Hand-over after Tuesday's visit to a plant-hire firm.

They rent out mini excavators of 1.5 to 3 t and want a rotating sorting grapple to go with them: a two-jawed grab that hangs from the boom's quick coupler and picks rubble, timber and stone apart. Hirers force it, knock it about and rarely grease it. It stands outdoors between jobs. We'd build 300 a year.

What it must do:
- Jaws 350 mm wide, opening at least 700 mm between their edges.
- Carry 500 kg, at any tilt of the boom.
- Squeeze with 7 kN at the edges when shut, and shut within 1 s.
- Turn endlessly both ways at 30 rpm, with 900 N m.
- Keep its grip if a hose bursts.
- Survive 120,000 full-force grips before any structural repair.
- Worn edges changed in the hire yard with hand tools, within an hour.

What it must fit:
- CW05 quick coupler: hooks 20 mm thick, 190 mm apart inside, to the coupler's profile.
- Two double-acting oil circuits with G3/8 connections: 220 bar and 25 L/min for the jaws, 250 bar and 14 L/min for turning. Peaks on the jaw circuit reach 250 bar. There is no electric supply at the boom's end.
- The transport crate: with the jaws open, at most 900 mm long and 1,050 mm high, without supply hoses.
- Mass 115 kg. The smallest carriers get tippy beyond that, so they care about this figure.

Price: they'd sign at about €5,500 each, ready to hang on. They compare it with plain grapples, so every extra function has to earn its place.

How and where we make it is open.

**Design reasoning**

## What the numbers ask

- **Grip.** With the shut edges about 0.39 m below the jaw pivots, 7 kN needs 2.7 kN m per jaw. Allowing 15% for friction makes it 3.2 kN m.
- **Turning.** 900 N m at 250 bar takes 2π × 900 / 25 MPa = 226 cm³ a turn before losses. At 30 rpm, 14 L/min allows 467 cm³ before leakage.
- **Payload.** 500 kg is 4.9 kN. The worst case is the boom holding the grapple level, so that the load bends the rotator's shaft.

## Shutting two jaws with one cylinder

| Choice | Taken | Rejected | Why it loses |
|---|---|---|---|
| Drive | One level cylinder, floating between levers on both shells | One cylinder per shell | Each still needs a 55 mm bore, at half the stroke: a second piston, gland, seal set and load valve, to be paid from the same €5,500 |
| Cylinder's place | Level, inside the frame | Upright above the pivot line | 305 mm between eyes against 172 mm of frame adds 133 mm: 1,068 mm high |
| Keeping shells together | Two slanting timing bars | Toothed sectors | With pivots 366 mm apart, each has a 183 mm radius, and the 54° swing carries its teeth 148 mm below the pivots, into the rubble |
| Turning | Vane motor, direct | 50 cm³ motor and toothed ring | It gives 199 N m, so needs over 4.5:1, and a separate oil swivel |

The cylinder is 55/30 × 138 mm. At 220 bar it pushes with 2,376 mm² × 22 MPa = 52 kN. Shut, its lever arm is 65 mm: 3.4 kN m per shell, or 8.7 kN at the edges before friction. The shells use 136 mm of stroke, which 25 L/min fills in 0.77 s.

Each timing bar runs from above the near pivot to below the far one, so the shells turn oppositely. If one shell takes everything, each bar carries 52.3 × 65 / 48.6 / 2 = 35 kN, or 130 MPa in its 18 × 15 mm section.

Open blades hang upright, so only their 4 mm edges separate the 782 mm opening from the 790 mm length.

## Stopping and holding

Opening pulls with 37 kN. Stops on the frame would send that through the lug welds at every opening, and 120,000 grips make this a fatigue matter. So the piston lands on the cap's spigot instead. The shells' stops stand 1 mm off the cheeks, and touch only when somebody forces a shell.

A pilot-operated check cartridge sits in a block welded to the barrel, and a welded steel pipe leads from it to the cap side. No hose lies between the valve and the oil that holds the grip.

## A rotator that also carries oil

The stator has two lobes, 116 mm across, round a 92 mm rotor 44 mm high. Eight vanes displace 288 cm³ a turn: 1,146 N m on average at 250 bar. About 915 N m should remain at the weakest angle after friction, an estimate still to be tested. Opposite vanes balance the side load.

Rotor, output shaft and oil swivel are one piece. Two drillings carry the jaw circuit through the joint, so no hose limits rotation.

Plain bushes of 60 × 25 and 40 × 20 mm stand 112 mm apart. Held level, 4.9 kN acts about 640 mm from the lower bush. That loads them with 33 and 28 kN. The hanging parts' own weight brings this to about 36 and 30 kN: 24 and 38 MPa. Needle thrust bearings take the axial loads.

Ten M10 screws tie the housing. Even with 250 bar out to the seal groove's 126 mm rim, each carries 31 kN, or 540 MPa, under the roughly 50 kN of preload that class 12.9 allows. What clamping remains under tilt and pulsing pressure must be worked out. A wedge and a clamped, slit hub fix the output flange.

## Frame and shells

The 52 kN push and the grip pull each shell's pivots outward with 61 kN, 30 kN per side. If one shell takes everything, the bars add to this: (52 + 67 from the bars + 18 at the edge) / 2 = 69 kN per side. Grooved bronze bushes, 30 mm in bore, then see 82 MPa on the 28 mm of length beside their grooves. Cheeks of 10 mm plate lean in to a top plate with a 22 mm thick rail along each cheek for the flange bolts, and 12 mm between the rails.

Each pivot pin is locked by a holder on the side plate, which lies in a slot at the pin's end, where nothing bends it. A lock-screw hole at the pin's middle would take up to 37% of its bending strength there, and leave little reserve at 220 bar. Cross tubes in S355 would have as little beside their welds. S690 yields at 690 / 355 = 1.9 times the stress, which still leaves 1.7 times the reserve at the 250 bar peaks. That is against yielding; a stronger grade doesn't lengthen a weld's fatigue life, which is still to be calculated.

Each skin has 14 slots, which let fines fall through. Each blade is held by five M12 countersunk screws, with nuts in pockets behind.

## Materials and processes at 300 a year

Laser-cut plate needs no tooling. Only two pieces justify a pattern.

| Pieces | Material | Process and what it asks |
|---|---|---|
| Plates of head and frame, lips, lugs, stops, keepers, timing bars | S355 | Laser, some bent; welded, then seats and bores machined |
| Bosses, pin sleeves, bar eyes | S355 | Turned from tube |
| Cross tubes | S690 | Sawn from seamless tube; preheated, and welded with limited heat to keep their strength |
| Pin holders | S355 | Laser, countersunk |
| Hose guard | S235 | Laser, bent |
| Side plates, skins, blades | Wear steel 450 HB | Laser; side plates drilled and tapped for the pin holders; skins rolled; side plates and skins preheated for welding |
| Top cover | Ductile iron | Turned from cast bar; deep oilway crossings deburred thermally outside |
| Bottom cover | Ductile iron | Sand cast, turned |
| Output flange | Cast steel | Cast with 1.5° draft, machined |
| Stator | Wear steel 450 HB | Cam milled and lapped; bought hard, so no quench distorts it |
| Rotor shaft, pins | 42CrMo4 | Turned, induction-hardened, ground |
| Wedge | 42CrMo4 | Turned, milled |
| Vanes, shims | 100Cr6 | Hardened, ground |
| Vane springs | Spring steel | Coiled |
| Rating plate | Aluminium | Laser, anodised |
| Barrel, rod, cap, cylinder eyes, blocks, feed pipe | S355 | Turned, milled or sawn; barrel finish-bored and honed after its blocks are welded on |
| Piston, gland | Ductile iron | Turned from bar |

Bought: valves, bearings, bushes, seals, screws, fittings and hoses.

## Two short hoses that bend at every stroke

The front hose runs from shaft to rod port. Its ferrules are 115 mm apart across the bend, so it must be a compact DN 6 at 280 bar, rated for 40 mm at the inside of the bend. The rear one is a compact DN 8, laid as a level U of 89 mm radius. Stiffer hoses must not replace either. There are no cables.

## Assembly and service

1. Weld, bore and paint the structures; press in the bushes.
2. Build the cylinder, and pin it and both bars to the near shell.
3. Feed them through the frame; hang and shim both shells, pin cylinder and bars to the far one, and connect the short hoses to the cylinder.
4. Build the rotator upward from its bottom cover, grinding the shims to suit.
5. Bolt it to the frame, connect the short hoses to its shaft and the supply hoses to its top cover, then fit the head and the hose guard.

Ten nipples grease all pivots and eyes.

## Check against the brief

| Target | Verdict |
|---|---|
| 350 mm wide, 700 mm opening | Met: 350 and 782 mm |
| 900 × 1,050 mm, open | Met: 790 × 935 mm; 990 mm high at the lowest point of the swing |
| 115 kg | **Missed: about 132 kg** |
| 500 kg | Rotator bushes suffice by calculation: 38 MPa against 140, and 2.4 MPa m/s at 30 rpm against 3.6 for short runs; grip and the rest of the load path to be tested |
| 7 kN | 8.7 kN before friction, about 7.4 kN after; to be tested |
| Shut in 1 s | Met by calculation: 0.77 s |
| 900 N m | About 915 N m; to be tested |
| 30 rpm, endless | Endless: met. Speed takes 8.6 L/min plus about 5 of leakage, from 14; to be tested |
| Grip after a hose burst | Provided by the load valve; to be tested |
| 120,000 grips | Middle lug welds estimated at 160,000; to be tested. Cross tubes' welds not yet calculated |
| Edges within an hour | Ten screws and nuts; to be timed |
| Rarely greased, knocked about, left outdoors | Not shown: bush wear on old grease, knocks and corrosion to be tested |
| Coupler, oil supply | Met: hooks 20 mm thick, 190 mm apart; G3/8; no electrics. Hook profile to be tested on a coupler |
| €5,500 | Not costed, so pieces, welding and assembly must be priced before release; one cylinder, laser-cut weldments and no electrics serve it |

The extra 17 kg lies in thick plate in shells, frame and head, and makes the smallest carriers tippy. Before release that plate must be lightened until the grapple weighs 115 kg, and its strength and life worked out again for 120,000 grips. The model still has the thick plate.

Other weak spots:
- There is no rotation brake, so an off-centre load creeps round. The hire firm must be asked whether that will do; if not, the rotator needs a brake.
- If a pivot pin or a cross tube breaks, the load can fall. A test must put the whole force of a 250 bar peak on one shell.
- An endurance test must watch the rotor's slot edges, the vane springs, and whether the vanes seat at once in hot oil.
- A vibration test must watch the shoulder plates' weld ends.
- The front hose depends on one tight-bending grade; a second source must be found, or its ferrules set further apart.

design.py (build123d, millimetres) builds the pieces and their assembly, and ends with product, the parts list, where each made piece names the folder of its shop programs. Part 1 of 3:

FILE: design.py
"""Rotating sorting grapple, 350 mm, for mini excavators: hook head, vane rotator, frame, two shells and one cylinder."""

from math import acos, asin, atan2, cos, degrees, dist, hypot, radians, sin, sqrt, tan

from build123d import *


UP = (Align.CENTER, Align.CENTER, Align.MIN)
DOWN = (Align.CENTER, Align.CENTER, Align.MAX)


def polar(radius, angle, centre=(0, 0)):
    return centre[0] + radius * cos(radians(angle)), centre[1] + radius * sin(radians(angle))


def bearing_of(point, centre=(0, 0)):
    return degrees(atan2(point[1] - centre[1], point[0] - centre[0]))


def touch(point, centre, radius, side):
    """Where a line from the point touches a circle; side 1 is anticlockwise from the point."""
    return polar(radius, bearing_of(point, centre) + side * degrees(acos(radius / dist(point, centre))), centre)


# ---- Threads and standard holes
G38, G38_PITCH, G38_CORE = 16.662, 1.337, 15.25  # ports: G3/8 to ISO 228
PORT_THREAD, PORT_DEPTH, PORT_FACE = 12.5, 17, 25
M10_CLEAR, M12_CLEAR = 11, 13.5
NIPPLE_D, NIPPLE_THREAD = 6, 8  # grease nipples: M6 to DIN 71412
OILWAY, FEED_HOLE = 10.5, 6
PLUG_D, PLUG_PITCH, PLUG_L, PLUG_THREAD, PLUG_FACE = 12, 1.5, 10, 12.5, 14  # DIN 906 plugs
G18, G18_PITCH, G18_CORE = 9.728, 0.907, 8.7  # check valves: G1/8 to ISO 228
LOCATOR_D, LOCATOR_L, LOCATOR_SUNK, LOCATOR_HOLE = 10, 20, 12, 9.5  # ISO 8734 pins at both ends of the rotator
DOWEL_PRESS, DOWEL_SLIP = 0.03, 0.03  # reamed so much under and over the pin
CHIP_ROOM = 3  # drilled depth below a blind thread
LEAD_IN = 1
BUSH_PRESS = 0.05  # s6 bushes in H7 bores
LOCK_WASHER_10, LOCK_WASHER_12 = (10.7, 16.6, 2.5), (13, 25.4, 3.4)  # DIN 25201 pairs: bore, outside, thickness

# ---- Axes and linkage; shell sizes run outward and upward from the shell's pivot
PIVOT_Y, PIVOT_Z = 183, 378
PIVOT_D, PIN_D, PIN_PLAY = 30, 25, 0.1
LEVER, LEVER_LEAN = 75, 24
CRANK, CRANK_LEAN = 72.5, 10
LEVER_EYE = polar(LEVER, 90 + LEVER_LEAN)
CRANK_EYE = polar(CRANK, 270 - CRANK_LEAN)

# ---- Shells
BLADE_W, BLADE_H, BLADE_T, BLADE_OUT = 350, 125, 10, 212
BEVEL_ANGLE, BEVEL_LAND = 30, 4
BLADE_SCREWS, BLADE_PITCH, BLADE_SINK = 5, 63.5, 26.9  # seats for ISO 10642 M12
LIP_W, LIP_H, LIP_T, LIP_RISE = 332, 97, 15, 18
NUT_POCKET, NUT_POCKET_DEPTH = 28, 9
SHELL_W, SIDE_T, SIDE_PROUD = 306, 10, 8
SKIN_T, SKIN_R, SKIN_FLAT, SKIN_LAP = 5, 138, 195, 15
SLOT_L, SLOT_W, SLOT_LEAN, SLOT_PITCH = 78, 28, 45, 74
SLOT_COLUMNS = ((103.5, 68.5, 4, 1), (42, 109.5, 3, -1))  # across, first slot from the skin's lower edge, count, way of leaning
EAR_R, THROAT_R, THROAT_CENTRE = 38, 106, (22, -145)
TEETH, TOOTH_PITCH, TOOTH_STEP, FIRST_TOOTH, TOOTH_ROOT = 5, 41, 7.5, (115, -165), (20, -15)
TUBE_D, TUBE_WALL, TUBE_CENTRE = 50, 10, (60, 35)
LUG_T, LUG_EYE_R, LUG_HUB_R = 10, 25, 27
LUG_TAIL, LUG_TAIL_W, LUG_KNEE = 55, 6, (76, -5)
CYLINDER_LUG_X, OUTER_LUG_X = 21, 87
INNER_LUG_X = 45
LUG_BOSS_D = 45
SLEEVE_D, SLEEVE_BORE = 45, 30.4  # the pin bears in the lugs, and clears the sleeve
STOP_T, STOP_LOW, STOP_HIGH, STOP_CREST, STOP_HEEL = 10, 62, 88, 7, (68, 65)
STOP_GAP = 1  # to the cheek with the piston home, so that the cylinder never pulls against the stops; dressed if under 0.5
KEEPER_L, KEEPER_W, KEEPER_T, KEEPER_GAP = 24, 8, 5, 1

LIP_IN = BLADE_OUT - BLADE_T - LIP_T
LIP_LOW = LIP_RISE - PIVOT_Z
SKIN_LOW = LIP_LOW + LIP_H - SKIN_LAP
SKIN_CENTRE = (LIP_IN - SKIN_R, SKIN_LOW + SKIN_FLAT)
TUBE_REACH = dist(TUBE_CENTRE, SKIN_CENTRE)
SKIN_ARC = bearing_of(TUBE_CENTRE, SKIN_CENTRE) - degrees(acos((TUBE_REACH**2 + (SKIN_R - SKIN_T) ** 2 - (TUBE_D / 2) ** 2) / (2 * TUBE_REACH * (SKIN_R - SKIN_T))))
BLADE_HOLES = [(k - (BLADE_SCREWS - 1) / 2) * BLADE_PITCH for k in range(BLADE_SCREWS)]
SLOTS = [(side * x, first + k * SLOT_PITCH, 90 + side * lean * SLOT_LEAN) for x, first, count, lean in SLOT_COLUMNS for side in (1, -1) for k in range(count)]
LUG_BOSS_L = INNER_LUG_X - CYLINDER_LUG_X
EDGE = (BLADE_OUT - BEVEL_LAND, -PIVOT_Z)
CLOSE_ANGLE = degrees(atan2(EDGE[0], PIVOT_Z) + asin(PIVOT_Y / hypot(*EDGE)))

# ---- Frame; cheek sizes run from the middle between the pivots
CHEEK_X, CHEEK_T, CHEEK_END, NOSE_R = 138, 10, 180, 42
CHEEK_BEND_AT, CHEEK_BEND_R, CHEEK_LEAN = 94, 20, 11
CHEEK_UPPER, CHEEK_TOP, CHEEK_SHOULDER, CHEEK_BLEND = 70, 102, 8, 14
WINDOW_LOW, WINDOW_HIGH, WINDOW_FOOT, WINDOW_HEAD, WINDOW_R = 0, 64, 106, 58, 20
ARCH_TOP, ARCH_FLAT, ARCH_SLOPE, ARCH_END = -31, 42, 27, 150
BELLY_W, BELLY_T, BELLY_BEND_R, BELLY_WING = 290, 5, 14, 122
BELLY_NOTCH_W, BELLY_NOTCH_AT, BELLY_NOTCH_R = 200, 66, 10
TOP_L, TOP_W, TOP_RIM, TOP_Z, TOP_BLEND = 216, 228.5, 12, 550, 8
TOP_T, TOP_BEVEL = 22, 41  # thick from the flange's bolts to the cheeks, and bevelled under its rim for the welds
TOP_CHANNEL, TOP_RECESS = 124, 160  # thinned to the rim between the bolts, over the hose fittings
TOP_HOLE, TOP_LOCATORS = (128, 100), [(-58, 44), (-58, -44)]
SHOULDER_T, SHOULDER_L, SHOULDER_W, SHOULDER_TIP, SHOULDER_SUNK = 10, 84, (52, 34), 62, 7
BOSS_D, BOSS_L, BOSS_PLAY = 55, 30, 0.4
PIVOT_BUSH_D, BUSH_COLLAR_D, BUSH_COLLAR_T, SIDE_PLAY = 36, 46, 2, 0.3
PIVOT_SHIM = (30.2, 42, 1.5)  # DIN 988: each side takes 0.5 to 2.5, to suit the shell as welded
TAG_W, TAG_H, TAG_T, TAG_AT, TAG_RIVETS = 80, 52, 1, 37, (72, 43)
RIVET_D, RIVET_L, RIVET_HOLE = 3, 6, 7

RAIL_H = TOP_T - TOP_RIM
BOSS_X = SHELL_W / 2 - SIDE_PLAY - PIVOT_SHIM[2] - BUSH_COLLAR_T - BOSS_L
CHEEK_FOLD = Pos(0, CHEEK_BEND_AT, CHEEK_T + CHEEK_BEND_R) * Rot(CHEEK_LEAN, 0, 0) * Pos(0, 0, -CHEEK_T - CHEEK_BEND_R)
BELLY_FLAT = ARCH_FLAT - (BELLY_BEND_R + BELLY_T) * tan(radians(ARCH_SLOPE / 2))
BELLY_FOLD = Pos(0, BELLY_FLAT, -BELLY_BEND_R) * Rot(-ARCH_SLOPE, 0, 0) * Pos(0, 0, BELLY_BEND_R)
SHOULDER_RUN, SHOULDER_DROP = CHEEK_END - CHEEK_TOP, (CHEEK_UPPER - CHEEK_SHOULDER) * cos(radians(CHEEK_LEAN))
SHOULDER_SLOPE = degrees(atan2(SHOULDER_DROP, SHOULDER_RUN))
SHOULDER_FLARE = SHOULDER_DROP * tan(radians(CHEEK_LEAN)) / hypot(SHOULDER_RUN, SHOULDER_DROP)

# ---- Pins, eyes and timing bars
PIVOT_PIN_L, NIPPLE_WELL, NIPPLE_WELL_DEPTH = 346, 16, 11
GREASEWAY, GREASEWAY_DEPTH, GREASE_HOLE = 5, 41, 4
PIN_HEAD_D, PIN_HEAD_T, PIN_HEAD_FLAT, PIN_END_PLAY = 35, 5, 14, 1
PIN_NECK_D, PIN_NECK_R = 22.4, 1.5  # grinding relief under the head
PIN_THREAD, PIN_PITCH, PIN_THREAD_L, PIN_RELIEF = 16, 1.5, 25, (13.7, 2.5)
HOLDER_W, HOLDER_L, HOLDER_T, HOLDER_FLAT, HOLDER_PLAY = 24, 64, 6, 11, 0.3  # in a slot at the pivot pin's end, so that no hole weakens its middle
LOCK_PITCH, LOCK_CLEAR, LOCK_SINK = 40, 9, 17.94  # seats for ISO 10642 M8
EYE_D, EYE_BORE, EYE_NIPPLE = 50, 30, 135
NEAR_EYE_TURN = 55  # the bars' near eyes are welded on with their nipples to the front, clear of the front hose
BAR_EYE_W, CYLINDER_EYE_W, EYE_FLAT = 30, 40, 22
BAR_H, BAR_T = 18, 15  # they pass 3 over the belly plate

GREASE_X = BOSS_X + BUSH_COLLAR_T + BOSS_L / 2
HOLDER_AT = HOLDER_FLAT + HOLDER_PLAY + HOLDER_W / 2
LOCK_HOLES = [(HOLDER_AT, LOCK_PITCH / 2), (HOLDER_AT, -LOCK_PITCH / 2)]  # tapped in every side plate, so that one shape serves both sides
BAR_X = (INNER_LUG_X + LUG_T + OUTER_LUG_X) / 2
NEAR_EYE = (-PIVOT_Y - LEVER_EYE[0], PIVOT_Z + LEVER_EYE[1])
FAR_EYE = (PIVOT_Y + LEVER_EYE[0], PIVOT_Z + LEVER_EYE[1])
FAR_CRANK = (PIVOT_Y + CRANK_EYE[0], PIVOT_Z + CRANK_EYE[1])
BAR_L = dist(NEAR_EYE, FAR_CRANK)
DRIVE_GRIP = 2 * (OUTER_LUG_X + LUG_T) + PIN_END_PLAY
CYLINDER_GRIP = 2 * (CYLINDER_LUG_X + LUG_T) + PIN_END_PLAY
LINK_GRIP = OUTER_LUG_X + LUG_T - INNER_LUG_X + PIN_END_PLAY

# ---- Cylinder 55/30 x 138; lengths run from the cap's eye
BORE, BARREL_D, ROD_D, STROKE = 55, 65, 30, 138
CAP_NECK, CAP_NECK_L, CAP_CONE_END, CAP_L, CAP_SPIGOT, NUT_ROOM, NUT_ROOM_DEPTH = 38, 14, 26, 30, 8, 38, 15  # the long neck lets the lugs swing past the cone
WELD_BEVEL, SLIP, ROD_PLAY, TAIL_PLAY, PISTON_PLAY = 3, 0.1, 0.1, 0.05, 0.3
PISTON_L, PISTON_BORE, RELIEF_D, RELIEF_L = 34, 20, 49, 7
WEAR_GROOVE, PISTON_GROOVE = (52, 10, 9.7), (44, 24, 4.2)  # diameter, start, width
PISTON_THREAD, PISTON_SPANNER_R = 20, 18
ROD_TAIL, FINE_PITCH, ROD_GROOVE = 11, 1.5, (16.8, 38, 2.65)
GLAND_THREAD, GLAND_IN, GLAND_RIM, GLAND_THREAD_AT = 58, 36, 6, 22
GLAND_GROOVE, GLAND_RELIEF, ROD_SEAL_GROOVE, WIPER_GROOVE = (50, 10, 5.4), (55.7, 33, 3), (36, 25, 6), (38, 35, 4)
GLAND_CORD, BACK_UP_T = 3, 1.4
WIPER_MOUTH, SPANNER_HOLE, SPANNER_DEPTH, SPANNER_R = 36, 5, 4, 25
BARREL_THREAD_L, BARREL_RELIEF = 15, (58.4, 3)
PORT_BLOCK, VALVE_BLOCK, PIPE_BLOCK = (34, 50, 28), (28, 73, 58), (20, 61, 20)  # width, top above the barrel's axis, length
BLOCK_PORT, BLOCK_FEED, BLOCK_R = 51, 18, 4  # seals and hexagons clear the blocks' 4 mm fillet welds
VALVE_ANGLE, VALVE_PORT_AT, PILOT_HOLE = 25, 34, 4
ROD_PORT_ANGLE, ROD_PORT_AT = 148, PORT_BLOCK[2] / 2  # low on the barrel's left, so that the front hose's bend is wide
CARTRIDGE_THREAD, CARTRIDGE_THREAD_L, CARTRIDGE_HEAD = 20, 12, 12
CAVITY = ((18.5, 20.5), (17, 42), (15, 49))  # bore and depth for pilot, inlet and nose
PIPE_D, PIPE_WALL, PIPE_SOCKET, PIPE_FEED, CAP_FEED = 12, 2, 4, 13.5, 14

OPEN_LENGTH = FAR_EYE[0] - NEAR_EYE[0]
TRAVEL = 2 * (PIVOT_Y + polar(LEVER, 90 + LEVER_LEAN - CLOSE_ANGLE)[0]) - OPEN_LENGTH
BARREL_AT = EYE_FLAT + CAP_L
PISTON_AT = BARREL_AT + CAP_SPIGOT  # the shells' opening ends with the piston on the cap's spigot
GLAND_AT = PISTON_AT + PISTON_L + STROKE
BARREL_L = GLAND_AT + GLAND_IN - BARREL_AT
ROD_FEED = BARREL_L - GLAND_IN + RELIEF_L / 2
BARREL_HOLES = ((VALVE_ANGLE, CAP_FEED, FEED_HOLE), (ROD_PORT_ANGLE, ROD_FEED, FEED_HOLE), (VALVE_ANGLE, ROD_FEED, PILOT_HOLE))  # angle, place, diameter
PIPE_BORE, PIPE_AT = PIPE_D - 2 * PIPE_WALL, CAP_FEED + PIPE_FEED - PIPE_SOCKET
PIPE_L = ROD_FEED + BLOCK_FEED - VALVE_BLOCK[2] + PIPE_SOCKET - PIPE_AT
ROD_AT = PISTON_AT - ROD_TAIL
ROD_THREAD_L = ROD_TAIL + PISTON_THREAD
ROD_RELIEF = (17.7, ROD_THREAD_L, 3)
ROD_L = OPEN_LENGTH - EYE_FLAT - ROD_AT

# ---- Rotator outside
BODY_D, TOP_COVER_H, BAND_H, BAND_Z, STATOR_D = 160, 72, 36, 662, 128  # the band is where the stator shows between the covers
PILOT_DEPTH, PILOT_PLAY = 3, 0.1  # the top cover stands in a recess of the head plate
BOTTOM_COVER_H, RIM_H, CONE_D = 51, 20, (84, 124)
TIE_SCREWS, TIE_CIRCLE, TIE_HOLE, TIE_THREAD = 10, 143, 10.5, 16.5
MOUNT_SCREWS, MOUNT_CIRCLE, MOUNT_THREAD = 6, 130, 18
FLANGE_BOLTS, LOBE_R, FLANGE_T, FLANGE_WAIST, DRAFT, CAST_R = (160, 120), 18, 35, (144, 110), 1.5, 3
HUB_D, HUB_H, BOLT_SEAT, BOLT_SEAT_DEPTH = 102, 54, 26, 1.5
WEDGE_WAY, WEDGE_OFFSET, WEDGE_Z, WEDGE_BOSS = 200, 27, 22, (88, 38, 43)  # boss: reach, width, height
WEDGE_WELL, WEDGE_WELL_DEPTH, WEDGE_SCREW, WEDGE_CORE = 26, 5, 20, 17.5
SIDE_PORT_Z, SIDE_PORT_HOLE = 32, 27
CLAMP_BOSS, CLAMP_SLIT, CLAMP_X, CLAMP_ROWS = (56, 68, 50), 6, 40, (14, 38)  # boss: reach, width, height
CLAMP_SEAT, CLAMP_SEAT_Y, CLAMP_DEPTH = 20, 30, 53

# ---- Rotator inside
SHAFT_D, SWIVEL_D, SPIGOT_D, ROTOR_D, SHAFT_RISE, JOURNAL_PLAY = 60, 45, 40, 92, 4, 0.04
SWIVEL_END, SPIGOT_AT, SPIGOT_END, SPIGOT_FEED, SPIGOT_ROOM = 31.5, 36, 62, 38.5, 1.5  # heights in the top cover
NECK_DEPTH, NECK_R, NECK_AT = 1, 1.5, 1.7  # a round relief on each side of the rotor; it also joins the slots under the vanes
END_PLAY, THRUST_PLAY, ROTOR_GAP = 0.025, 0.015, 0.25  # the shims are ground to give the gap at each cover and the shaft's float; only the vanes touch the cam
RECESS, RECESS_PLAY = 4, 0.03  # each cover takes the stator's end, and backs it against the pressure
CAM_MAJOR, CAM_MINOR, CAM_BLEND = 58, ROTOR_D / 2 + ROTOR_GAP, 30
VANES, VANE_T, VANE_L, VANE_TIP, VANE_PLAY, VANE_END_PLAY = 8, 6.2, 22, 8, 0.05, 0.03  # opposite vanes balance the pressure on the rotor
SLOT_FLOOR, SLOT_RUNOUT, SLOT_ROOT = 21.3, 6, 3  # the slots have round roots, as the rotor's teeth bend at every lobe, and end beyond the necks
SPRING_HOLE, SPRING_SEAT, SPRING_ROWS, SPRING_NOTCH = 6, 2.5, (-11, 11), (8, 6.5, 1)  # notch: width, depth, corner
SPRING_D, SPRING_WIRE, SPRING_COILS, SPRING_FREE = 5.8, 0.5, 16, 28.5  # soft, as each follows the cam's whole lift twice a turn; wide and short, so that it stays straight
THRUST_D, TOP_THRUST_D = 85, 65  # AXK 6085 bears oil and payload, 23 kN; AXK 4565 the boom's push
RACE_T, ROLLER_D, SHIM_T, SHIM_PLAY = 1, 3, 3 + END_PLAY, 0.5
V_RING_BORE = 58
SHAFT_BUSH_D, SHAFT_BUSH_L, SPIGOT_BUSH_D, SPIGOT_BUSH_L = 65, 25, 44, 20  # ISO 3547; burnished to size after pressing, and drawn so
SHAFT_GAP, SWIVEL_GAP, SHAFT_SEAL_GROOVE = 0.3, 0.2, (70, 4, 8)
SWIVEL_GROOVES, GALLERY_D, GALLERY_W = ((52, 13.4, 3.2), (52, 26.4, 3.2)), 51, 5
VALVE_L, VALVE_NOSE, VALVE_MOUTH, VALVE_THREAD, VALVE_DEPTH = 7.2, 3.4, 10, 6, 8
FACE_RING, FACE_CORD, FACE_GROOVE_W, FACE_GROOVE_DEPTH = 120, 2.5, 3.4, 1.9
DOWEL_D, DOWEL_L, DOWEL_DEPTH, DOWEL_Y, DOWEL_CLEAR = 6, 16, 9, 53, 6.3  # they only clock the stator; the recesses centre it
KIDNEY_W, KIDNEY_DEPTH, KIDNEY_R, KIDNEY_SPAN = 8, 4, 50, 38
PORT_R, SHAFT_PORT_R, SHAFT_OILWAY_Y = 78, 27, 10
CLOSE_PORT, OPEN_PORT = (36, 21.5, 21.5), (144, 30.5, 34.5)  # angle, height in the top cover, height of its gallery
TURN_HEIGHTS, CROSSWAY_RISE, CROSSWAY_PLUG = (40.5, 54), 6, 66
WEDGE_D, WEDGE_TAPER, WEDGE_FLAT, WEDGE_TIP, WEDGE_STEP, WEDGE_BACK, WEDGE_ROOM, WEDGE_THREAD, PULLER_THREAD = 16, 3, 23, 30, 30, 62, 6, 32, 10

STATOR_Z, STATOR_H = BAND_Z - RECESS, BAND_H + 2 * RECESS
TOP_COVER_Z = BAND_Z + BAND_H
BOTTOM_COVER_Z, BOTTOM_FACE = BAND_Z - BOTTOM_COVER_H, BOTTOM_COVER_H - RECESS
SHAFT_Z = TOP_Z + SHAFT_RISE
ROTOR_LOW, ROTOR_HIGH = STATOR_Z + END_PLAY - SHAFT_Z, STATOR_Z + STATOR_H - END_PLAY - SHAFT_Z
COVER_ON_SHAFT = TOP_COVER_Z - SHAFT_Z
SHAFT_L = COVER_ON_SHAFT + SPIGOT_END
ROTOR_MID = (ROTOR_LOW + ROTOR_HIGH) / 2
VANE_H = ROTOR_HIGH - ROTOR_LOW - VANE_END_PLAY
THRUST_POCKET = RACE_T + ROLLER_D + SHIM_T - END_PLAY
THRUST_FLOOR, TOP_THRUST_FLOOR = BOTTOM_FACE - THRUST_POCKET, RECESS + THRUST_POCKET
SPIGOT_BUSH_AT = SPIGOT_END - SPIGOT_BUSH_L
NECKS = ((SHAFT_D - 2 * NECK_DEPTH, ROTOR_LOW - NECK_AT), (SWIVEL_D - 2 * NECK_DEPTH, ROTOR_HIGH + NECK_AT))
HEAD_LOCATOR = (MOUNT_CIRCLE / 2, 0)
TIE_HOLES = [polar(TIE_CIRCLE / 2, 90 + k * 360 / TIE_SCREWS) for k in range(TIE_SCREWS)]
MOUNT_HOLES = [polar(MOUNT_CIRCLE / 2, 90 + k * 360 / MOUNT_SCREWS) for k in range(MOUNT_SCREWS)]
FLANGE_HOLES = [(i * FLANGE_BOLTS[0] / 2, j * FLANGE_BOLTS[1] / 2) for i, j in ((1, 1), (-1, 1), (-1, -1), (1, -1))]
DOWEL_HOLES = [(0, DOWEL_Y), (0, -DOWEL_Y)]
WEDGE_FLAT_WAY = WEDGE_WAY - 90 + WEDGE_TAPER
SHAFT_FEEDS = ((90, COVER_ON_SHAFT + CLOSE_PORT[2]), (270, COVER_ON_SHAFT + SPIGOT_FEED))
GALLERIES = [(GALLERY_D, height - GALLERY_W / 2, GALLERY_W) for *_, height in (CLOSE_PORT, OPEN_PORT)]
# From each turning port two crossways lead round the swivel, as two sides of a square, to the feeds of two opposite kidneys.
TURN_PORTS = [(90 + way * (45 - KIDNEY_SPAN / 2), height) for way, height in zip((-1, 1), TURN_HEIGHTS)]
CIRCUITS = [(way, angle, height + CROSSWAY_RISE) for way, (angle, height) in zip((-1, 1), TURN_PORTS)]
CROSSWAY_R = KIDNEY_R * cos(radians(45))
CROSSWAYS = [(angle + side * 45, -side * CROSSWAY_R, level) for _, angle, level in CIRCUITS for side in (1, -1)]  # way, offset, height
KIDNEYS = [(polar(KIDNEY_R, angle + turn), polar(KIDNEY_R, angle + turn + way * KIDNEY_SPAN), level) for way, angle, level in CIRCUITS for turn in (90, -90)]
VALVES = [(polar(CROSSWAY_R, angle + way * 45), level) for way, angle, level in CIRCUITS]
CLAMP_SEATS = [Pos(CLAMP_X, CLAMP_SEAT_Y, z) * Rot(-90, 0, 0) for z in CLAMP_ROWS]
VANE_PITCH = 360 / VANES
VANE_ANGLES = [(k + 0.5) * VANE_PITCH for k in range(VANES)]
WEDGE_AXIS = Pos(0, 0, WEDGE_Z) * Rot(0, 0, WEDGE_WAY) * Pos(0, -WEDGE_OFFSET, 0) * Rot(0, 90, 0)

# ---- Head for the CW05 quick coupler; hook sizes run backward from the axis and up from the head plate
HEAD_W, HEAD_L, HEAD_T = 250, 320, 15
HOOK_T, HOOK_GAP = 20, 190
HOOK_OUTLINE = [(-147, 0, 0), (156, 0, 0), (189, 58, 70), (189, 149, 45), (116, 153, 6), (109, 128, 5), (152, 120, 20), (152, 77, 22), (56, 81, 90), (-20, 116, 25),
                (-43, 116, 6), (-53, 90, 12), (-86, 90, 12), (-95, 139, 10), (-116, 137, 10), (-167, 121, 3), (-167, 106, 3), (-112, 107, 2), (-112, 83, 2), (-147, 52, 25)]
GUSSET_L, GUSSET_T, GUSSET_TOE, GUSSET_Y = 43, 10, 4, (-95, 120)
LOOP_W, LOOP_H, LOOP_BAR, LOOP_T, LOOP_R, LOOP_TILT, LOOP_FOOT = 30, 76, 14, 20, 10, 13, (-131, 49)
GUARD_W, GUARD_T, GUARD_BEND_R, GUARD_CORNER, GUARD_Y, GUARD_FOOT, GUARD_H = 70, 5, 5, 5, 123, -72, 134
GUARD_SCREW_Z, GUARD_SCREW_PITCH, GUARD_BLOCK_T, GUARD_BLOCK_H = 41, 36, 15, 50

HEAD_Z = TOP_COVER_Z + TOP_COVER_H - PILOT_DEPTH
DECK_Z = HEAD_Z + HEAD_T
PILOT_D = BODY_D + PILOT_PLAY
HOOK_X = HOOK_GAP / 2 + HOOK_T
GUARD_X = HOOK_X + GUARD_BLOCK_T

# ---- Hose fittings, G3/8 with 60 degree cone
FITTING_AF, FITTING_BORE, STUD_L, NIPPLE_L, SEAL_T = 22, 7, 12, 10, 2
ADAPTER_HEX, LONG_ADAPTER_HEX = 7, 32
NUT_L, NECK_D, NECK_L, FERRULE_D, FERRULE_L, SWEEP_R = 15, 12, 4, 21, 26, 16
ELBOW_DROP, ELBOW_REACH, ELBOW_WAY, ELBOW_DIP = 32, 16, 215, 10  # the rear hose leaves the elbow dipping, under the top plate's rail
DUST_HEAD, DUST_THREAD = (19, 3), 6
HOSE_END_L = NUT_L + NECK_L + FERRULE_L


# ======== Sketch helpers

def outline(corners):
    """A face through corners (x, y, radius)."""
    with BuildSketch() as sketch:
        with BuildLine():
            Polyline([corner[:2] for corner in corners], close=True)
        make_face()
        for x, y, radius in corners:
            if radius:
                fillet(sketch.vertices().sort_by_distance((x, y, 0))[0], radius)
    return sketch.sketch


def half_section(outside, inside=()):
    """The face that a turned piece is revolved from; both lists hold (diameter, z) with z rising."""
    inside = inside or [(0, outside[0][1]), (0, outside[-1][1])]
    with BuildSketch(Plane.XZ) as sketch:
        with BuildLine():
            Polyline([(d / 2, z) for d, z in [*outside, *reversed(inside)]], close=True)
        make_face()
    return sketch.sketch


def groove_section(groove, mouth):
    """The face of a groove (diameter, start, width) that opens to the diameter mouth."""
    d, start, width = groove
    return half_section([(max(d, mouth), start), (max(d, mouth), start + width)], [(min(d, mouth), start), (min(d, mouth), start + width)])


def chamfered(d, low, high, lead=LEAD_IN):
    """A plain diameter with a chamfer at each end; a negative lead suits a bore."""
    return [(d - 2 * lead, low), (d, low + abs(lead)), (d, high - abs(lead)), (d - 2 * lead, high)]


def radial(angle, radius, height):
    """A place on a round piece whose z points outward."""
    return Rot(0, 0, angle) * Pos(radius, 0, height) * Rot(0, 90, 0)


def drill_section(d, depth):
    """A hole below z = 0 that ends in the point of a 140 degree drill."""
    return Plane.XZ * outline([(0, 0, 0), (d / 2, 0, 0), (d / 2, -depth, 0), (0, -depth - d / 2 * tan(radians(20)), 0)])


def port_section(face_depth=4):
    """A G3/8 port below z = 0, with its spot face above."""
    return half_section([(G38_CORE, -PORT_DEPTH), (G38_CORE, -PORT_THREAD), (G38, -PORT_THREAD), (G38, 0), (PORT_FACE, 0), (PORT_FACE, face_depth)])


# ======== Head

def make_head_plate():
    with BuildPart() as part:
        with BuildSketch():
            RectangleRounded(HEAD_W, HEAD_L, 2)
            with Locations(MOUNT_HOLES):
                Circle(M10_CLEAR / 2, mode=Mode.SUBTRACT)
        extrude(amount=HEAD_T)
        revolve(half_section([(PILOT_D + 1, 0), (PILOT_D, 0.5), (PILOT_D, PILOT_DEPTH)]), Axis.Z, mode=Mode.SUBTRACT)
        with Locations((*HEAD_LOCATOR, PILOT_DEPTH)):
            Cylinder((LOCATOR_D + DOWEL_SLIP) / 2, LOCATOR_HOLE, align=UP, mode=Mode.SUBTRACT)
    return part.part


def make_hook_plate():
    with BuildPart() as part:
        extrude(outline(HOOK_OUTLINE), HOOK_T, dir=(0, 0, 1))
    return part.part


def make_gusset():
    with BuildPart() as part:
        extrude(outline([(0, 0, 0), (GUSSET_L, 0, 0), (GUSSET_L, GUSSET_TOE, 0), (GUSSET_TOE, GUSSET_L, 0), (0, GUSSET_L, 0)]), GUSSET_T, dir=(0, 0, 1))
    return part.part


def make_locking_loop():
    inner = LOOP_W - LOOP_BAR
    with BuildPart() as part:
        extrude(outline([(0, 0, 0), (LOOP_W, 0, LOOP_R), (LOOP_W, LOOP_H, LOOP_R), (0, LOOP_H, 0), (0, LOOP_H - LOOP_BAR, 0),
                         (inner, LOOP_H - LOOP_BAR, LOOP_R / 2), (inner, LOOP_BAR, LOOP_R / 2), (0, LOOP_BAR, 0)]), LOOP_T, dir=(0, 0, 1))
    return part.part


def make_guard_block():
    with BuildPart() as part:
        with BuildSketch():
            RectangleRounded(GUARD_W - 10, GUARD_BLOCK_H, 3)
            with GridLocations(GUARD_SCREW_PITCH, 0, 2, 1):
                Circle(10 / 2, mode=Mode.SUBTRACT)
        extrude(amount=GUARD_BLOCK_T)
    return part.part


def make_hose_guard():
    """A U under the ports."""
    out, outer_r = GUARD_X + GUARD_T, GUARD_BEND_R + GUARD_T
    section = outline([(-out, 0, outer_r), (out, 0, outer_r), (out, GUARD_H, 0), (GUARD_X, GUARD_H, 0), (GUARD_X, GUARD_T, GUARD_BEND_R),
                       (-GUARD_X, GUARD_T, GUARD_BEND_R), (-GUARD_X, GUARD_H, 0), (-out, GUARD_H, 0)])
    with BuildPart() as part:
        extrude(Plane.XZ * section, GUARD_W / 2, both=True)
        fillet(part.edges().filter_by(Axis.X).group_by(Axis.Z)[-1], GUARD_CORNER)
        with BuildSketch(Plane.YZ):
            with Locations((0, GUARD_SCREW_Z - GUARD_FOOT)), GridLocations(GUARD_SCREW_PITCH, 0, 2, 1):
                Circle(M10_CLEAR / 2)
        extrude(amount=out, both=True, mode=Mode.SUBTRACT)
    return part.part


# ======== Rotator

TOP_COVER_OUTSIDE = chamfered(BODY_D, 0, TOP_COVER_H)
SWIVEL_BORE, SPIGOT_ROOM_D, BORE_END = SWIVEL_D + SWIVEL_GAP, SPIGOT_D + 1, SPIGOT_END + SPIGOT_ROOM
TOP_COVER_INSIDE = [(STATOR_D + 0.6, 0), (STATOR_D, 0.3), (STATOR_D, RECESS), (TOP_THRUST_D + 0.6, RECESS), (TOP_THRUST_D, RECESS + 0.3), (TOP_THRUST_D, TOP_THRUST_FLOOR),
                    (SWIVEL_BORE + 1, TOP_THRUST_FLOOR), (SWIVEL_BORE, TOP_THRUST_FLOOR + 0.5), (SWIVEL_BORE, SPIGOT_BUSH_AT - LEAD_IN), (SPIGOT_BUSH_D, SPIGOT_BUSH_AT),
                    (SPIGOT_BUSH_D, SPIGOT_END), (SPIGOT_ROOM_D, SPIGOT_END), (SPIGOT_ROOM_D, BORE_END)]
STATOR_OUTSIDE = chamfered(STATOR_D - RECESS_PLAY, 0, STATOR_H, 0.5)
BOTTOM_COVER_OUTSIDE = [(CONE_D[0], 0), (CONE_D[1], BOTTOM_COVER_H - RIM_H), *chamfered(BODY_D, BOTTOM_COVER_H - RIM_H, BOTTOM_COVER_H)]
BOTTOM_COVER_INSIDE = [(SHAFT_D + SHAFT_GAP, 0), (SHAFT_D + SHAFT_GAP, THRUST_FLOOR - SHAFT_BUSH_L), (SHAFT_BUSH_D, THRUST_FLOOR - SHAFT_BUSH_L), (SHAFT_BUSH_D, THRUST_FLOOR - 0.5),
                       (SHAFT_BUSH_D + 1, THRUST_FLOOR), (THRUST_D, THRUST_FLOOR), (THRUST_D, BOTTOM_FACE - 0.3), (THRUST_D + 0.6, BOTTOM_FACE), (STATOR_D, BOTTOM_FACE),
                       (STATOR_D, BOTTOM_COVER_H - 0.3), (STATOR_D + 0.6, BOTTOM_COVER_H)]
JOURNAL_D, SWIVEL_JOURNAL_D, SPIGOT_JOURNAL_D = (d - JOURNAL_PLAY for d in (SHAFT_D, SWIVEL_D, SPIGOT_D))
SHAFT_OUTSIDE = [(JOURNAL_D - 2, 0), (JOURNAL_D, 2), (JOURNAL_D, ROTOR_LOW), (ROTOR_D, ROTOR_LOW), (ROTOR_D, ROTOR_HIGH), (SWIVEL_JOURNAL_D, ROTOR_HIGH),
                 (SWIVEL_JOURNAL_D, COVER_ON_SHAFT + SWIVEL_END), (SPIGOT_JOURNAL_D, COVER_ON_SHAFT + SPIGOT_AT), (SPIGOT_JOURNAL_D, SHAFT_L - 2), (SPIGOT_JOURNAL_D - 2, SHAFT_L)]
FACE_GROOVE = (FACE_RING + FACE_CORD - FACE_GROOVE_W, FACE_RING + FACE_CORD + FACE_GROOVE_W)
WEDGE_OUTSIDE = chamfered(WEDGE_D - SLIP, -WEDGE_TIP, WEDGE_BACK)


def crossway_mouth(way, offset, height):
    """The seat of a crossway's plug, with z pointing outward."""
    return Rot(0, 0, way) * Pos(0, offset) * radial(0, CROSSWAY_PLUG, height)


def make_top_cover():
    """Carries the four ports, the motor's kidneys, the oil swivel, the upper bearings, and two check valves that lead the higher pressure under the vanes.
    Its oilways cross too deep for a tool, and are deburred thermally."""
    with BuildPart() as part:
        revolve(half_section(TOP_COVER_OUTSIDE, [*TOP_COVER_INSIDE, (0, BORE_END), (0, TOP_COVER_H)]), Axis.Z)
        for groove in (*SWIVEL_GROOVES, *GALLERIES):
            revolve(groove_section(groove, SWIVEL_D), Axis.Z, mode=Mode.SUBTRACT)
        revolve(groove_section((FACE_GROOVE[0], RECESS, FACE_GROOVE_DEPTH), FACE_GROOVE[1]), Axis.Z, mode=Mode.SUBTRACT)
        for holes, start, depth, way in ((TIE_HOLES, 0, TIE_THREAD, UP), (MOUNT_HOLES, TOP_COVER_H, MOUNT_THREAD, DOWN)):
            with Locations([(x, y, start) for x, y in holes]):
                Cylinder(10 / 2, depth, align=way, mode=Mode.SUBTRACT)
                Cylinder(8.5 / 2, depth + CHIP_ROOM, align=way, mode=Mode.SUBTRACT)
        with Locations([(x, y, RECESS) for x, y in DOWEL_HOLES]):
            Cylinder((DOWEL_D - DOWEL_PRESS) / 2, DOWEL_DEPTH, align=UP, mode=Mode.SUBTRACT)
        with Locations((*HEAD_LOCATOR, TOP_COVER_H)):
            Hole((LOCATOR_D - DOWEL_PRESS) / 2, LOCATOR_SUNK + 1)
        for place, level in VALVES:
            with Locations(place):
                for d, top in ((VALVE_MOUTH, TOP_THRUST_FLOOR), (G18, TOP_THRUST_FLOOR + VALVE_THREAD), (G18_CORE, TOP_THRUST_FLOOR + VALVE_DEPTH), (FEED_HOLE, level)):
                    Cylinder(d / 2, top, align=UP, mode=Mode.SUBTRACT)
        for feed, end, level in KIDNEYS:
            with BuildSketch():
                SlotCenterPoint(((feed[0] + end[0]) / 2, (feed[1] + end[1]) / 2), end, KIDNEY_W)
            extrude(amount=RECESS + KIDNEY_DEPTH, mode=Mode.SUBTRACT)
            revolve(Pos(*feed) * Rot(180, 0, 0) * drill_section(FEED_HOLE, level), Pos(*feed).z_axis, mode=Mode.SUBTRACT)
        for angle, height, *_ in (CLOSE_PORT, *TURN_PORTS, OPEN_PORT):
            mouth = radial(angle, PORT_R, height)
            revolve(mouth * port_section(), mouth.z_axis, mode=Mode.SUBTRACT)
        with Locations([radial(angle, PORT_R, height) for angle, _, height in (CLOSE_PORT, OPEN_PORT)]):
            Cylinder(FEED_HOLE / 2, PORT_R - SWIVEL_D / 2 + 1, align=DOWN, mode=Mode.SUBTRACT)
        plugs = [crossway_mouth(*crossway) for crossway in CROSSWAYS]  # at the back
        for mouths, depth in (([radial(angle, PORT_R, height) for angle, height in TURN_PORTS], PORT_R - KIDNEY_R), (plugs, CROSSWAY_PLUG + CROSSWAY_R)):
            for mouth in mouths:
                revolve(mouth * drill_section(OILWAY, depth), mouth.z_axis, mode=Mode.SUBTRACT)
        with Locations(plugs):
            Cylinder(PLUG_FACE / 2, PLUG_FACE, align=UP, mode=Mode.SUBTRACT)
            Cylinder(PLUG_D / 2, PLUG_THREAD, align=DOWN, mode=Mode.SUBTRACT)
    return part.part


def cam_face():
    """The stator's two-lobed bore. Each dwell and each even ramp spans one pitch of the vanes, so that the torque is steady."""
    high, middle, low = polar(CAM_MAJOR, 45 - VANE_PITCH / 2), polar((CAM_MAJOR + CAM_MINOR) / 2, 45), polar(CAM_MINOR, 45 + VANE_PITCH / 2)
    with BuildSketch() as sketch:
        with BuildLine():
            ThreePointArc(high, middle, low)
            mirror(about=Plane.XZ)
            RadiusArc((high[0], -high[1]), high, -CAM_MAJOR)
            mirror(about=Plane.YZ)
            RadiusArc(low, (-low[0], low[1]), -CAM_MINOR)
            RadiusArc((-low[0], -low[1]), (low[0], -low[1]), -CAM_MINOR)
        make_face()
        fillet(sketch.vertices(), CAM_BLEND)
    return sketch.sketch


def vane_heel(angle):
    """The radius of a vane's heel, when its tip lies on the cam."""
    centres = offset(cam_face(), -VANE_TIP) & Line((0, 0), polar(STATOR_D, angle))
    return round(centres.edge().length + VANE_TIP - VANE_L, 3)


VANE_OUT, VANE_IN = (vane_heel(angle) for angle in VANE_ANGLES[:2])


def make_stator():
    with BuildPart() as part:
        revolve(half_section(STATOR_OUTSIDE), Axis.Z)
        extrude(cam_face(), STATOR_H, dir=(0, 0, 1), mode=Mode.SUBTRACT)
        with Locations(DOWEL_HOLES):
            Cylinder(DOWEL_CLEAR / 2, STATOR_H, align=UP, mode=Mode.SUBTRACT)
    return part.part

def make_bottom_cover():
    with BuildPart() as part:
        revolve(half_section(BOTTOM_COVER_OUTSIDE, BOTTOM_COVER_INSIDE), Axis.Z)
        revolve(groove_section(SHAFT_SEAL_GROOVE, SHAFT_D), Axis.Z, mode=Mode.SUBTRACT)
        revolve(groove_section((FACE_GROOVE[0], BOTTOM_FACE - FACE_GROOVE_DEPTH, FACE_GROOVE_DEPTH), FACE_GROOVE[1]), Axis.Z, mode=Mode.SUBTRACT)
        with Locations([(x, y, BOTTOM_COVER_H) for x, y in TIE_HOLES]):
            Cylinder(TIE_HOLE / 2, RIM_H, align=DOWN, mode=Mode.SUBTRACT)
        with Locations([(x, y, BOTTOM_FACE) for x, y in DOWEL_HOLES]):
            Cylinder((DOWEL_D - DOWEL_PRESS) / 2, DOWEL_DEPTH, align=DOWN, mode=Mode.SUBTRACT)
    return part.part


def vane_slot_face():
    with BuildSketch() as sketch:
        RectangleRounded(ROTOR_HIGH - ROTOR_LOW + 2 * SLOT_RUNOUT, VANE_T, SLOT_ROOT)
    return sketch.sketch


def make_vane_slot():
    """The room of one slot, from its round root outward along z."""
    with BuildPart() as part:
        extrude(vane_slot_face(), ROTOR_D / 2)
        fillet(part.edges().group_by(Axis.Z)[0], SLOT_ROOT)
    return part.part


def make_rotor_shaft():
    """Rotor, output shaft and oil swivel in one."""
    slot = make_vane_slot()
    with BuildPart() as part:
        revolve(half_section(SHAFT_OUTSIDE), Axis.Z)
        for d, z in NECKS:
            with Locations((0, 0, z)):
                Torus(d / 2 + NECK_R, NECK_R, mode=Mode.SUBTRACT)
        for angle in VANE_ANGLES:
            floor = Plane(radial(angle, SLOT_FLOOR, ROTOR_MID))
            add(floor * slot, mode=Mode.SUBTRACT)
            with BuildSketch(floor.offset(SLOT_ROOT)):
                with Locations([(row, 0) for row in SPRING_ROWS]):
                    Circle(SPRING_HOLE / 2)
            extrude(amount=-SLOT_ROOT - SPRING_SEAT, mode=Mode.SUBTRACT)
        with Locations((0, SHAFT_OILWAY_Y), (0, -SHAFT_OILWAY_Y)):
            Cylinder(OILWAY / 2, SHAFT_L, align=UP, mode=Mode.SUBTRACT)
        with Locations((0, -SHAFT_OILWAY_Y, PLUG_THREAD / 2), (0, SHAFT_OILWAY_Y, SHAFT_L - PLUG_THREAD / 2)):
            Cylinder(PLUG_D / 2, PLUG_THREAD, mode=Mode.SUBTRACT)
        for mouth in (Pos(0, SHAFT_OILWAY_Y, 0) * Rot(180, 0, 0), radial(270, SHAFT_PORT_R, SIDE_PORT_Z - SHAFT_RISE)):
            revolve(mouth * port_section(), mouth.z_axis, mode=Mode.SUBTRACT)
        with Locations([radial(angle, SHAFT_OILWAY_Y, z) for angle, z in SHAFT_FEEDS]):
            Cylinder(FEED_HOLE / 2, SWIVEL_D / 2, align=UP, mode=Mode.SUBTRACT)
        with Locations(radial(WEDGE_FLAT_WAY, WEDGE_FLAT, WEDGE_Z - SHAFT_RISE)):
            Box(WEDGE_D, SHAFT_D, SHAFT_D, align=UP, mode=Mode.SUBTRACT)
    return part.part


def vane_face(stock=0):
    """x runs from the heel to the crowned tip."""
    half, tip, centre = (VANE_T - VANE_PLAY) / 2 + stock, VANE_TIP + stock, VANE_L - VANE_TIP
    edge = centre + sqrt(tip**2 - half**2)
    with BuildSketch() as sketch:
        with BuildLine():
            Polyline((edge, half), (0, half), (0, -half), (edge, -half))
            ThreePointArc((edge, -half), (centre + tip, 0), (edge, half))
        make_face()
    return sketch.sketch


def make_vane():
    width, depth, corner = SPRING_NOTCH
    with BuildPart() as part:
        extrude(vane_face(), VANE_H / 2, both=True)
        with BuildSketch(Plane.XZ):
            with Locations([(0, row) for row in SPRING_ROWS]):
                RectangleRounded(2 * depth, width, corner)
        extrude(amount=VANE_T, both=True, mode=Mode.SUBTRACT)
    return part.part


def spring_length(heel):
    return heel + SPRING_NOTCH[1] - SLOT_FLOOR + SPRING_SEAT


def make_vane_spring():
    return make_ring(SPRING_D - 2 * SPRING_WIRE, SPRING_D, spring_length(VANE_OUT))


def make_pressed_vane_spring():
    # The same spring as under the other vanes, listed apart for its shorter fitted length
    return make_ring(SPRING_D - 2 * SPRING_WIRE, SPRING_D, spring_length(VANE_IN))


def shim_sizes(bore, outside):
    return bore + SHIM_PLAY, outside - SHIM_PLAY


def make_shim():
    """The raceway under the rotor, ground to suit each rotator."""
    return make_ring(*shim_sizes(SHAFT_D, THRUST_D), SHIM_T)


def make_upper_shim():
    """The same above the rotor."""
    return make_ring(*shim_sizes(SWIVEL_D, TOP_THRUST_D), SHIM_T - THRUST_PLAY)


def flange_face():
    """Four round lobes with hollow flanks between them."""
    (x, y), waist_x, waist_y = FLANGE_HOLES[0], FLANGE_WAIST[0] / 2, FLANGE_WAIST[1] / 2
    side_r = (y**2 + (x - waist_x) ** 2 - LOBE_R**2) / (2 * (LOBE_R + x - waist_x))
    front_r = (x**2 + (y - waist_y) ** 2 - LOBE_R**2) / (2 * (LOBE_R + y - waist_y))
    a = polar(LOBE_R, bearing_of((waist_x + side_r, 0), (x, y)), (x, y))
    b = polar(LOBE_R, bearing_of((0, waist_y + front_r), (x, y)), (x, y))
    with BuildSketch() as sketch:
        with BuildLine():
            ThreePointArc(a, polar(LOBE_R, 45, (x, y)), b)
            mirror(about=Plane.XZ)
            ThreePointArc((a[0], -a[1]), (waist_x, 0), a)
            mirror(about=Plane.YZ)
            ThreePointArc(b, (0, waist_y), (-b[0], b[1]))
            ThreePointArc((b[0], -b[1]), (0, -waist_y), (-b[0], -b[1]))
        make_face()
    return sketch.sketch


def make_flange_casting(hub_stock=0):
    with BuildPart() as part:
        extrude(flange_face(), FLANGE_T, dir=(0, 0, 1), taper=DRAFT)
        fillet(part.edges().group_by(Axis.Z)[-1], CAST_R)
        for way, offset, (reach, width, height) in ((WEDGE_WAY, WEDGE_OFFSET, WEDGE_BOSS), (0, 0, CLAMP_BOSS)):
            with BuildSketch(Plane.XY.rotated((0, 0, way))):
                with Locations((reach / 2, -offset)):
                    RectangleRounded(reach, width, 2 * CAST_R)
            extrude(amount=height, taper=DRAFT)
            fillet(part.edges().group_by(Axis.Z)[-1], CAST_R)
        Cone(HUB_D / 2, HUB_D / 2 - (HUB_H + hub_stock) * tan(radians(DRAFT)), HUB_H + hub_stock, align=UP)
        fillet(part.edges(Select.NEW), CAST_R)
    return part.part


def make_output_flange():
    """A wedge keys it to the shaft, and two screws draw its slit hub tight."""
    reach = WEDGE_BOSS[0]
    thread_end, core_end = reach - WEDGE_THREAD, reach - WEDGE_THREAD - 2 * CHIP_ROOM
    wedge_hole = [(WEDGE_D, -WEDGE_TIP - WEDGE_ROOM), (WEDGE_D, core_end), (WEDGE_CORE, core_end), (WEDGE_CORE, thread_end), (WEDGE_SCREW, thread_end),
                  (WEDGE_SCREW, reach - WEDGE_WELL_DEPTH), (WEDGE_WELL, reach - WEDGE_WELL_DEPTH), (WEDGE_WELL, reach)]
    with BuildPart() as part:
        add(make_flange_casting())
        revolve(half_section(chamfered(SHAFT_D, 0, HUB_H, -LEAD_IN)), Axis.Z, mode=Mode.SUBTRACT)
        with Locations([(x, y, FLANGE_T) for x, y in FLANGE_HOLES]):
            CounterBoreHole(M12_CLEAR / 2, BOLT_SEAT / 2, BOLT_SEAT_DEPTH, FLANGE_T)
        with Locations(TOP_LOCATORS):
            Cylinder((LOCATOR_D + DOWEL_SLIP) / 2, LOCATOR_HOLE, align=UP, mode=Mode.SUBTRACT)
        revolve(WEDGE_AXIS * half_section(wedge_hole), WEDGE_AXIS.z_axis, mode=Mode.SUBTRACT)
        with Locations(radial(270, 0, SIDE_PORT_Z)):
            Cylinder(SIDE_PORT_HOLE / 2, HUB_D, align=UP, mode=Mode.SUBTRACT)
        with Locations(CLAMP_SEATS):
            Cylinder(CLAMP_SEAT / 2, HUB_D, align=UP, mode=Mode.SUBTRACT)
            for d, depth in ((M12_CLEAR, CLAMP_SEAT_Y), (12, CLAMP_DEPTH), (10.2, CLAMP_DEPTH + CHIP_ROOM)):
                Cylinder(d / 2, depth, align=DOWN, mode=Mode.SUBTRACT)
        Box(HUB_D, CLAMP_SLIT, HUB_H, align=(Align.MIN, Align.CENTER, Align.MIN), mode=Mode.SUBTRACT)
    return part.part


WEDGE_FACE = Pos(0, WEDGE_OFFSET, 0) * Rot(90 - WEDGE_TAPER, 0, 0) * Pos(0, 0, WEDGE_FLAT)


def make_wedge():
    """A round cotter with a tapered flat, tapped at the back for a puller."""
    with BuildPart() as part:
        revolve(half_section(WEDGE_OUTSIDE), Axis.Z)
        with Locations(WEDGE_FACE * Pos(0, WEDGE_STEP, 0)):
            Box(2 * WEDGE_D, 3 * WEDGE_TIP, WEDGE_D, align=(Align.CENTER, Align.MAX, Align.MAX), mode=Mode.SUBTRACT)
        with Locations((0, 0, WEDGE_BACK)):
            CounterBoreHole(5 / 2, 6 / 2, PULLER_THREAD, PULLER_THREAD + CHIP_ROOM)
    return part.part


# ======== Frame

def cheek_lower_face():
    """The upright part of a cheek: an arch below, a nose round each pivot, and the window."""
    pivot = (PIVOT_Y, 0)
    heel = (ARCH_END, ARCH_TOP - (ARCH_END - ARCH_FLAT) * tan(radians(ARCH_SLOPE)))
    chin, neck = touch(heel, pivot, NOSE_R, 1), (CHEEK_END, sqrt(NOSE_R**2 - (PIVOT_Y - CHEEK_END) ** 2))
    window = outline([(-WINDOW_FOOT, WINDOW_LOW, WINDOW_R), (WINDOW_FOOT, WINDOW_LOW, WINDOW_R), (WINDOW_HEAD, WINDOW_HIGH, WINDOW_R), (-WINDOW_HEAD, WINDOW_HIGH, WINDOW_R)])
    with BuildSketch() as sketch:
        with BuildLine():
            Polyline((ARCH_FLAT, ARCH_TOP), heel, chin)
            ThreePointArc(chin, (PIVOT_Y + NOSE_R, 0), neck)
            Line(neck, (CHEEK_END, CHEEK_BEND_AT))
            mirror(about=Plane.YZ)
            Line((-ARCH_FLAT, ARCH_TOP), (ARCH_FLAT, ARCH_TOP))
            Line((-CHEEK_END, CHEEK_BEND_AT), (CHEEK_END, CHEEK_BEND_AT))
        make_face()
        fillet([v for v in sketch.vertices() if abs(v.Y - ARCH_TOP) < 0.01], BELLY_BEND_R + BELLY_T)
        fillet([v for v in sketch.vertices() if abs(v.Y - neck[1]) < 0.01], 8)
        add(window, mode=Mode.SUBTRACT)
        with GridLocations(2 * PIVOT_Y, 0, 2, 1):
            Circle((BOSS_D + BOSS_PLAY) / 2, mode=Mode.SUBTRACT)
    return sketch.sketch


def cheek_upper_face():
    """The leaning part, from the end of the bend."""
    half = [(CHEEK_END, 0, 0), (CHEEK_END, CHEEK_SHOULDER, CHEEK_BLEND), (CHEEK_TOP, CHEEK_UPPER, CHEEK_BLEND)]
    return outline([*half, *[(-x, y, r) for x, y, r in reversed(half)]])


def make_right_cheek():
    """z = 0 is the outer face; the top leans in toward +z."""
    with BuildPart() as part:
        extrude(cheek_lower_face(), CHEEK_T, dir=(0, 0, 1))
        revolve(part.faces().sort_by(Axis.Y)[-1], Axis((0, CHEEK_BEND_AT, CHEEK_T + CHEEK_BEND_R), (1, 0, 0)), CHEEK_LEAN)
        extrude(CHEEK_FOLD * cheek_upper_face(), CHEEK_T, dir=Plane(CHEEK_FOLD).z_dir)
    return part.part


TAG_HOLES = [(i * TAG_RIVETS[0] / 2, j * TAG_RIVETS[1] / 2) for i in (-1, 1) for j in (-1, 1)]


def make_left_cheek():
    with BuildPart() as part:
        add(make_right_cheek())
        with Locations([CHEEK_FOLD * Pos(x, TAG_AT + y) for x, y in TAG_HOLES]):
            Cylinder(RIVET_D / 2, RIVET_HOLE, align=UP, mode=Mode.SUBTRACT)
    return part.part


def top_plate_face():
    with BuildSketch() as sketch:
        Rectangle(TOP_W, TOP_L)
        SlotOverall(*TOP_HOLE, mode=Mode.SUBTRACT)
    return sketch.sketch


def make_top_plate():
    """A thick rail along each cheek takes the flange's bolts."""
    with BuildPart() as part:
        extrude(top_plate_face(), TOP_T, dir=(0, 0, 1))
        under = part.faces().sort_by(Axis.Z)[0]
        chamfer(under.outer_wire().edges(), RAIL_H * tan(radians(TOP_BEVEL)), RAIL_H, reference=under)
        fillet(part.faces().sort_by(Axis.Z)[-1].outer_wire().edges().filter_by(Axis.X), TOP_BLEND)
        with BuildSketch():
            Rectangle(TOP_CHANNEL, TOP_L)
            Circle(TOP_RECESS / 2)
        extrude(amount=RAIL_H, mode=Mode.SUBTRACT)
        for holes, d in ((FLANGE_HOLES, 12), (TOP_LOCATORS, LOCATOR_D - DOWEL_PRESS)):
            with Locations(holes):
                Cylinder(d / 2, TOP_T, align=UP, mode=Mode.SUBTRACT)
    return part.part


def make_shoulder_plate():
    """y runs down the slope; the edge from the origin lies along the cheek."""
    with BuildPart() as part:
        extrude(outline([(0, 0, 0), (SHOULDER_L * SHOULDER_FLARE, SHOULDER_L, 0), (SHOULDER_L * SHOULDER_FLARE - 6, SHOULDER_L, 0),
                         (SHOULDER_TIP * SHOULDER_FLARE - SHOULDER_W[1], SHOULDER_TIP, 20), (-SHOULDER_W[0], 0, 0)]), SHOULDER_T / 2, both=True)
    return part.part


def make_belly_plate():
    """The arched floor of the frame, whole from cheek to cheek; both ends are notched for the lugs."""
    with BuildPart() as part:
        Box(BELLY_W, 2 * BELLY_FLAT, BELLY_T, align=UP)
        revolve(part.faces().sort_by(Axis.Y)[-1], Axis((0, BELLY_FLAT, -BELLY_BEND_R), (-1, 0, 0)), ARCH_SLOPE)
        with Locations(BELLY_FOLD):
            Box(BELLY_W, BELLY_WING, BELLY_T, align=(Align.CENTER, Align.MIN, Align.MIN))
        with BuildSketch(Plane(BELLY_FOLD)):
            with Locations((0, BELLY_NOTCH_AT)):
                RectangleRounded(BELLY_NOTCH_W, BELLY_WING, BELLY_NOTCH_R, align=(Align.CENTER, Align.MIN))
        extrude(amount=BELLY_T, mode=Mode.SUBTRACT)
        mirror(about=Plane.XZ)
    return part.part


def make_collar(outside, bore, length):
    """A turned ring with chamfered edges."""
    with BuildPart() as part:
        revolve(half_section(chamfered(outside, 0, length), chamfered(bore, 0, length, -LEAD_IN)), Axis.Z)
    return part.part


def make_pivot_boss():
    return make_collar(BOSS_D, PIVOT_BUSH_D, BOSS_L)


def make_rating_plate():
    with BuildPart() as part:
        with BuildSketch():
            RectangleRounded(TAG_W, TAG_H, 3)
            with Locations(TAG_HOLES):
                Circle(RIVET_D / 2 + 0.15, mode=Mode.SUBTRACT)
        extrude(amount=TAG_T)
    return part.part


# ======== Shells

def make_side_plate():
    back_r = SKIN_R + SIDE_PROUD
    back, crown = polar(back_r, 0, SKIN_CENTRE), polar(back_r, 90, SKIN_CENTRE)
    brow_r = (crown[0] ** 2 + crown[1] ** 2 - EAR_R**2) / (2 * (crown[1] - EAR_R))
    brow = polar(EAR_R, bearing_of((0, 0), (crown[0], crown[1] - brow_r)))
    throat_in, throat_out = polar(THROAT_R, 90, THROAT_CENTRE), polar(THROAT_R, 2, THROAT_CENTRE)
    chin = touch(throat_in, (0, 0), EAR_R, -1)
    tips = [(FIRST_TOOTH[0] + k * TOOTH_STEP, FIRST_TOOTH[1] - k * TOOTH_PITCH) for k in range(TEETH)]
    roots = [(x + TOOTH_ROOT[0], y + TOOTH_ROOT[1]) for x, y in tips[:-1]]
    with BuildPart() as part:
        with BuildSketch() as sketch:
            with BuildLine():
                RadiusArc(back, crown, -back_r)
                RadiusArc(crown, brow, -brow_r)
                ThreePointArc(brow, (-EAR_R, 0), chin)
                Line(chin, throat_in)
                RadiusArc(throat_in, throat_out, THROAT_R)
                Polyline(throat_out, *[p for pair in zip(tips, roots) for p in pair], tips[-1], (LIP_IN, LIP_LOW), (LIP_IN, LIP_LOW + LIP_H), (back[0], LIP_LOW + LIP_H), back)
            make_face()
            for corners, radius in ((tips, 2), ([throat_out, *roots], 10)):
                fillet([sketch.vertices().sort_by_distance((*corner, 0))[0] for corner in corners], radius)
            Circle(PIVOT_D / 2, mode=Mode.SUBTRACT)
            with Locations(LOCK_HOLES):
                Circle(8 / 2, mode=Mode.SUBTRACT)
        extrude(amount=SIDE_T)
    return part.part


def skin_plane(along):
    """The plane that touches the skin's middle surface, so far from its lower edge."""
    roll_r = SKIN_R - SKIN_T / 2
    if along <= SKIN_FLAT:
        return Plane((0, along, SKIN_T / 2))
    return Plane(Pos(0, SKIN_FLAT, SKIN_R) * Rot(degrees((along - SKIN_FLAT) / roll_r), 0, 0) * Pos(0, 0, -roll_r))


def slot_face(slot, depth):
    """A slot of the flat blank as rolling bends it, carried square to the skin onto a plane at that depth."""
    x, along, angle = slot
    plane = skin_plane(along).offset(depth)
    with BuildSketch() as flat:
        with Locations((x, along)):
            SlotOverall(SLOT_L, SLOT_W, rotation=angle)
    if along + SLOT_L / 2 < SKIN_FLAT:
        return Pos(0, 0, plane.origin.Z) * flat.sketch

    def rolled(point):
        here = skin_plane(point.Y)
        return Axis(here.from_local_coords((point.X, 0, 0)), here.z_dir).intersect(plane)

    return Face(Wire([Edge.make_spline([rolled(edge @ (k / 8)) for k in range(9)], parameters=list(range(9))) for edge in flat.sketch.edges()]))


def make_skin():
    """z = 0 is the outer face of the flat part; y runs up from the lower edge."""
    with BuildPart() as part:
        Box(SHELL_W, SKIN_FLAT, SKIN_T, align=(Align.CENTER, Align.MIN, Align.MIN))
        revolve(part.faces().sort_by(Axis.Y)[-1], Axis((0, SKIN_FLAT, SKIN_R), (1, 0, 0)), SKIN_ARC)
        for slot in SLOTS:
            loft([slot_face(slot, -SKIN_T), slot_face(slot, 2 * SKIN_T)], ruled=True, mode=Mode.SUBTRACT)
    return part.part


def make_lip_plate():
    """z = 0 is the face under the blade; the nuts lie in pockets in the other."""
    with BuildPart() as part:
        Box(LIP_W, LIP_H, LIP_T, align=(Align.CENTER, Align.MIN, Align.MIN))
        with Locations([(x, BLADE_H / 2 - LIP_RISE, LIP_T) for x in BLADE_HOLES]):
            CounterBoreHole(M12_CLEAR / 2, NUT_POCKET / 2, NUT_POCKET_DEPTH, LIP_T)
    return part.part
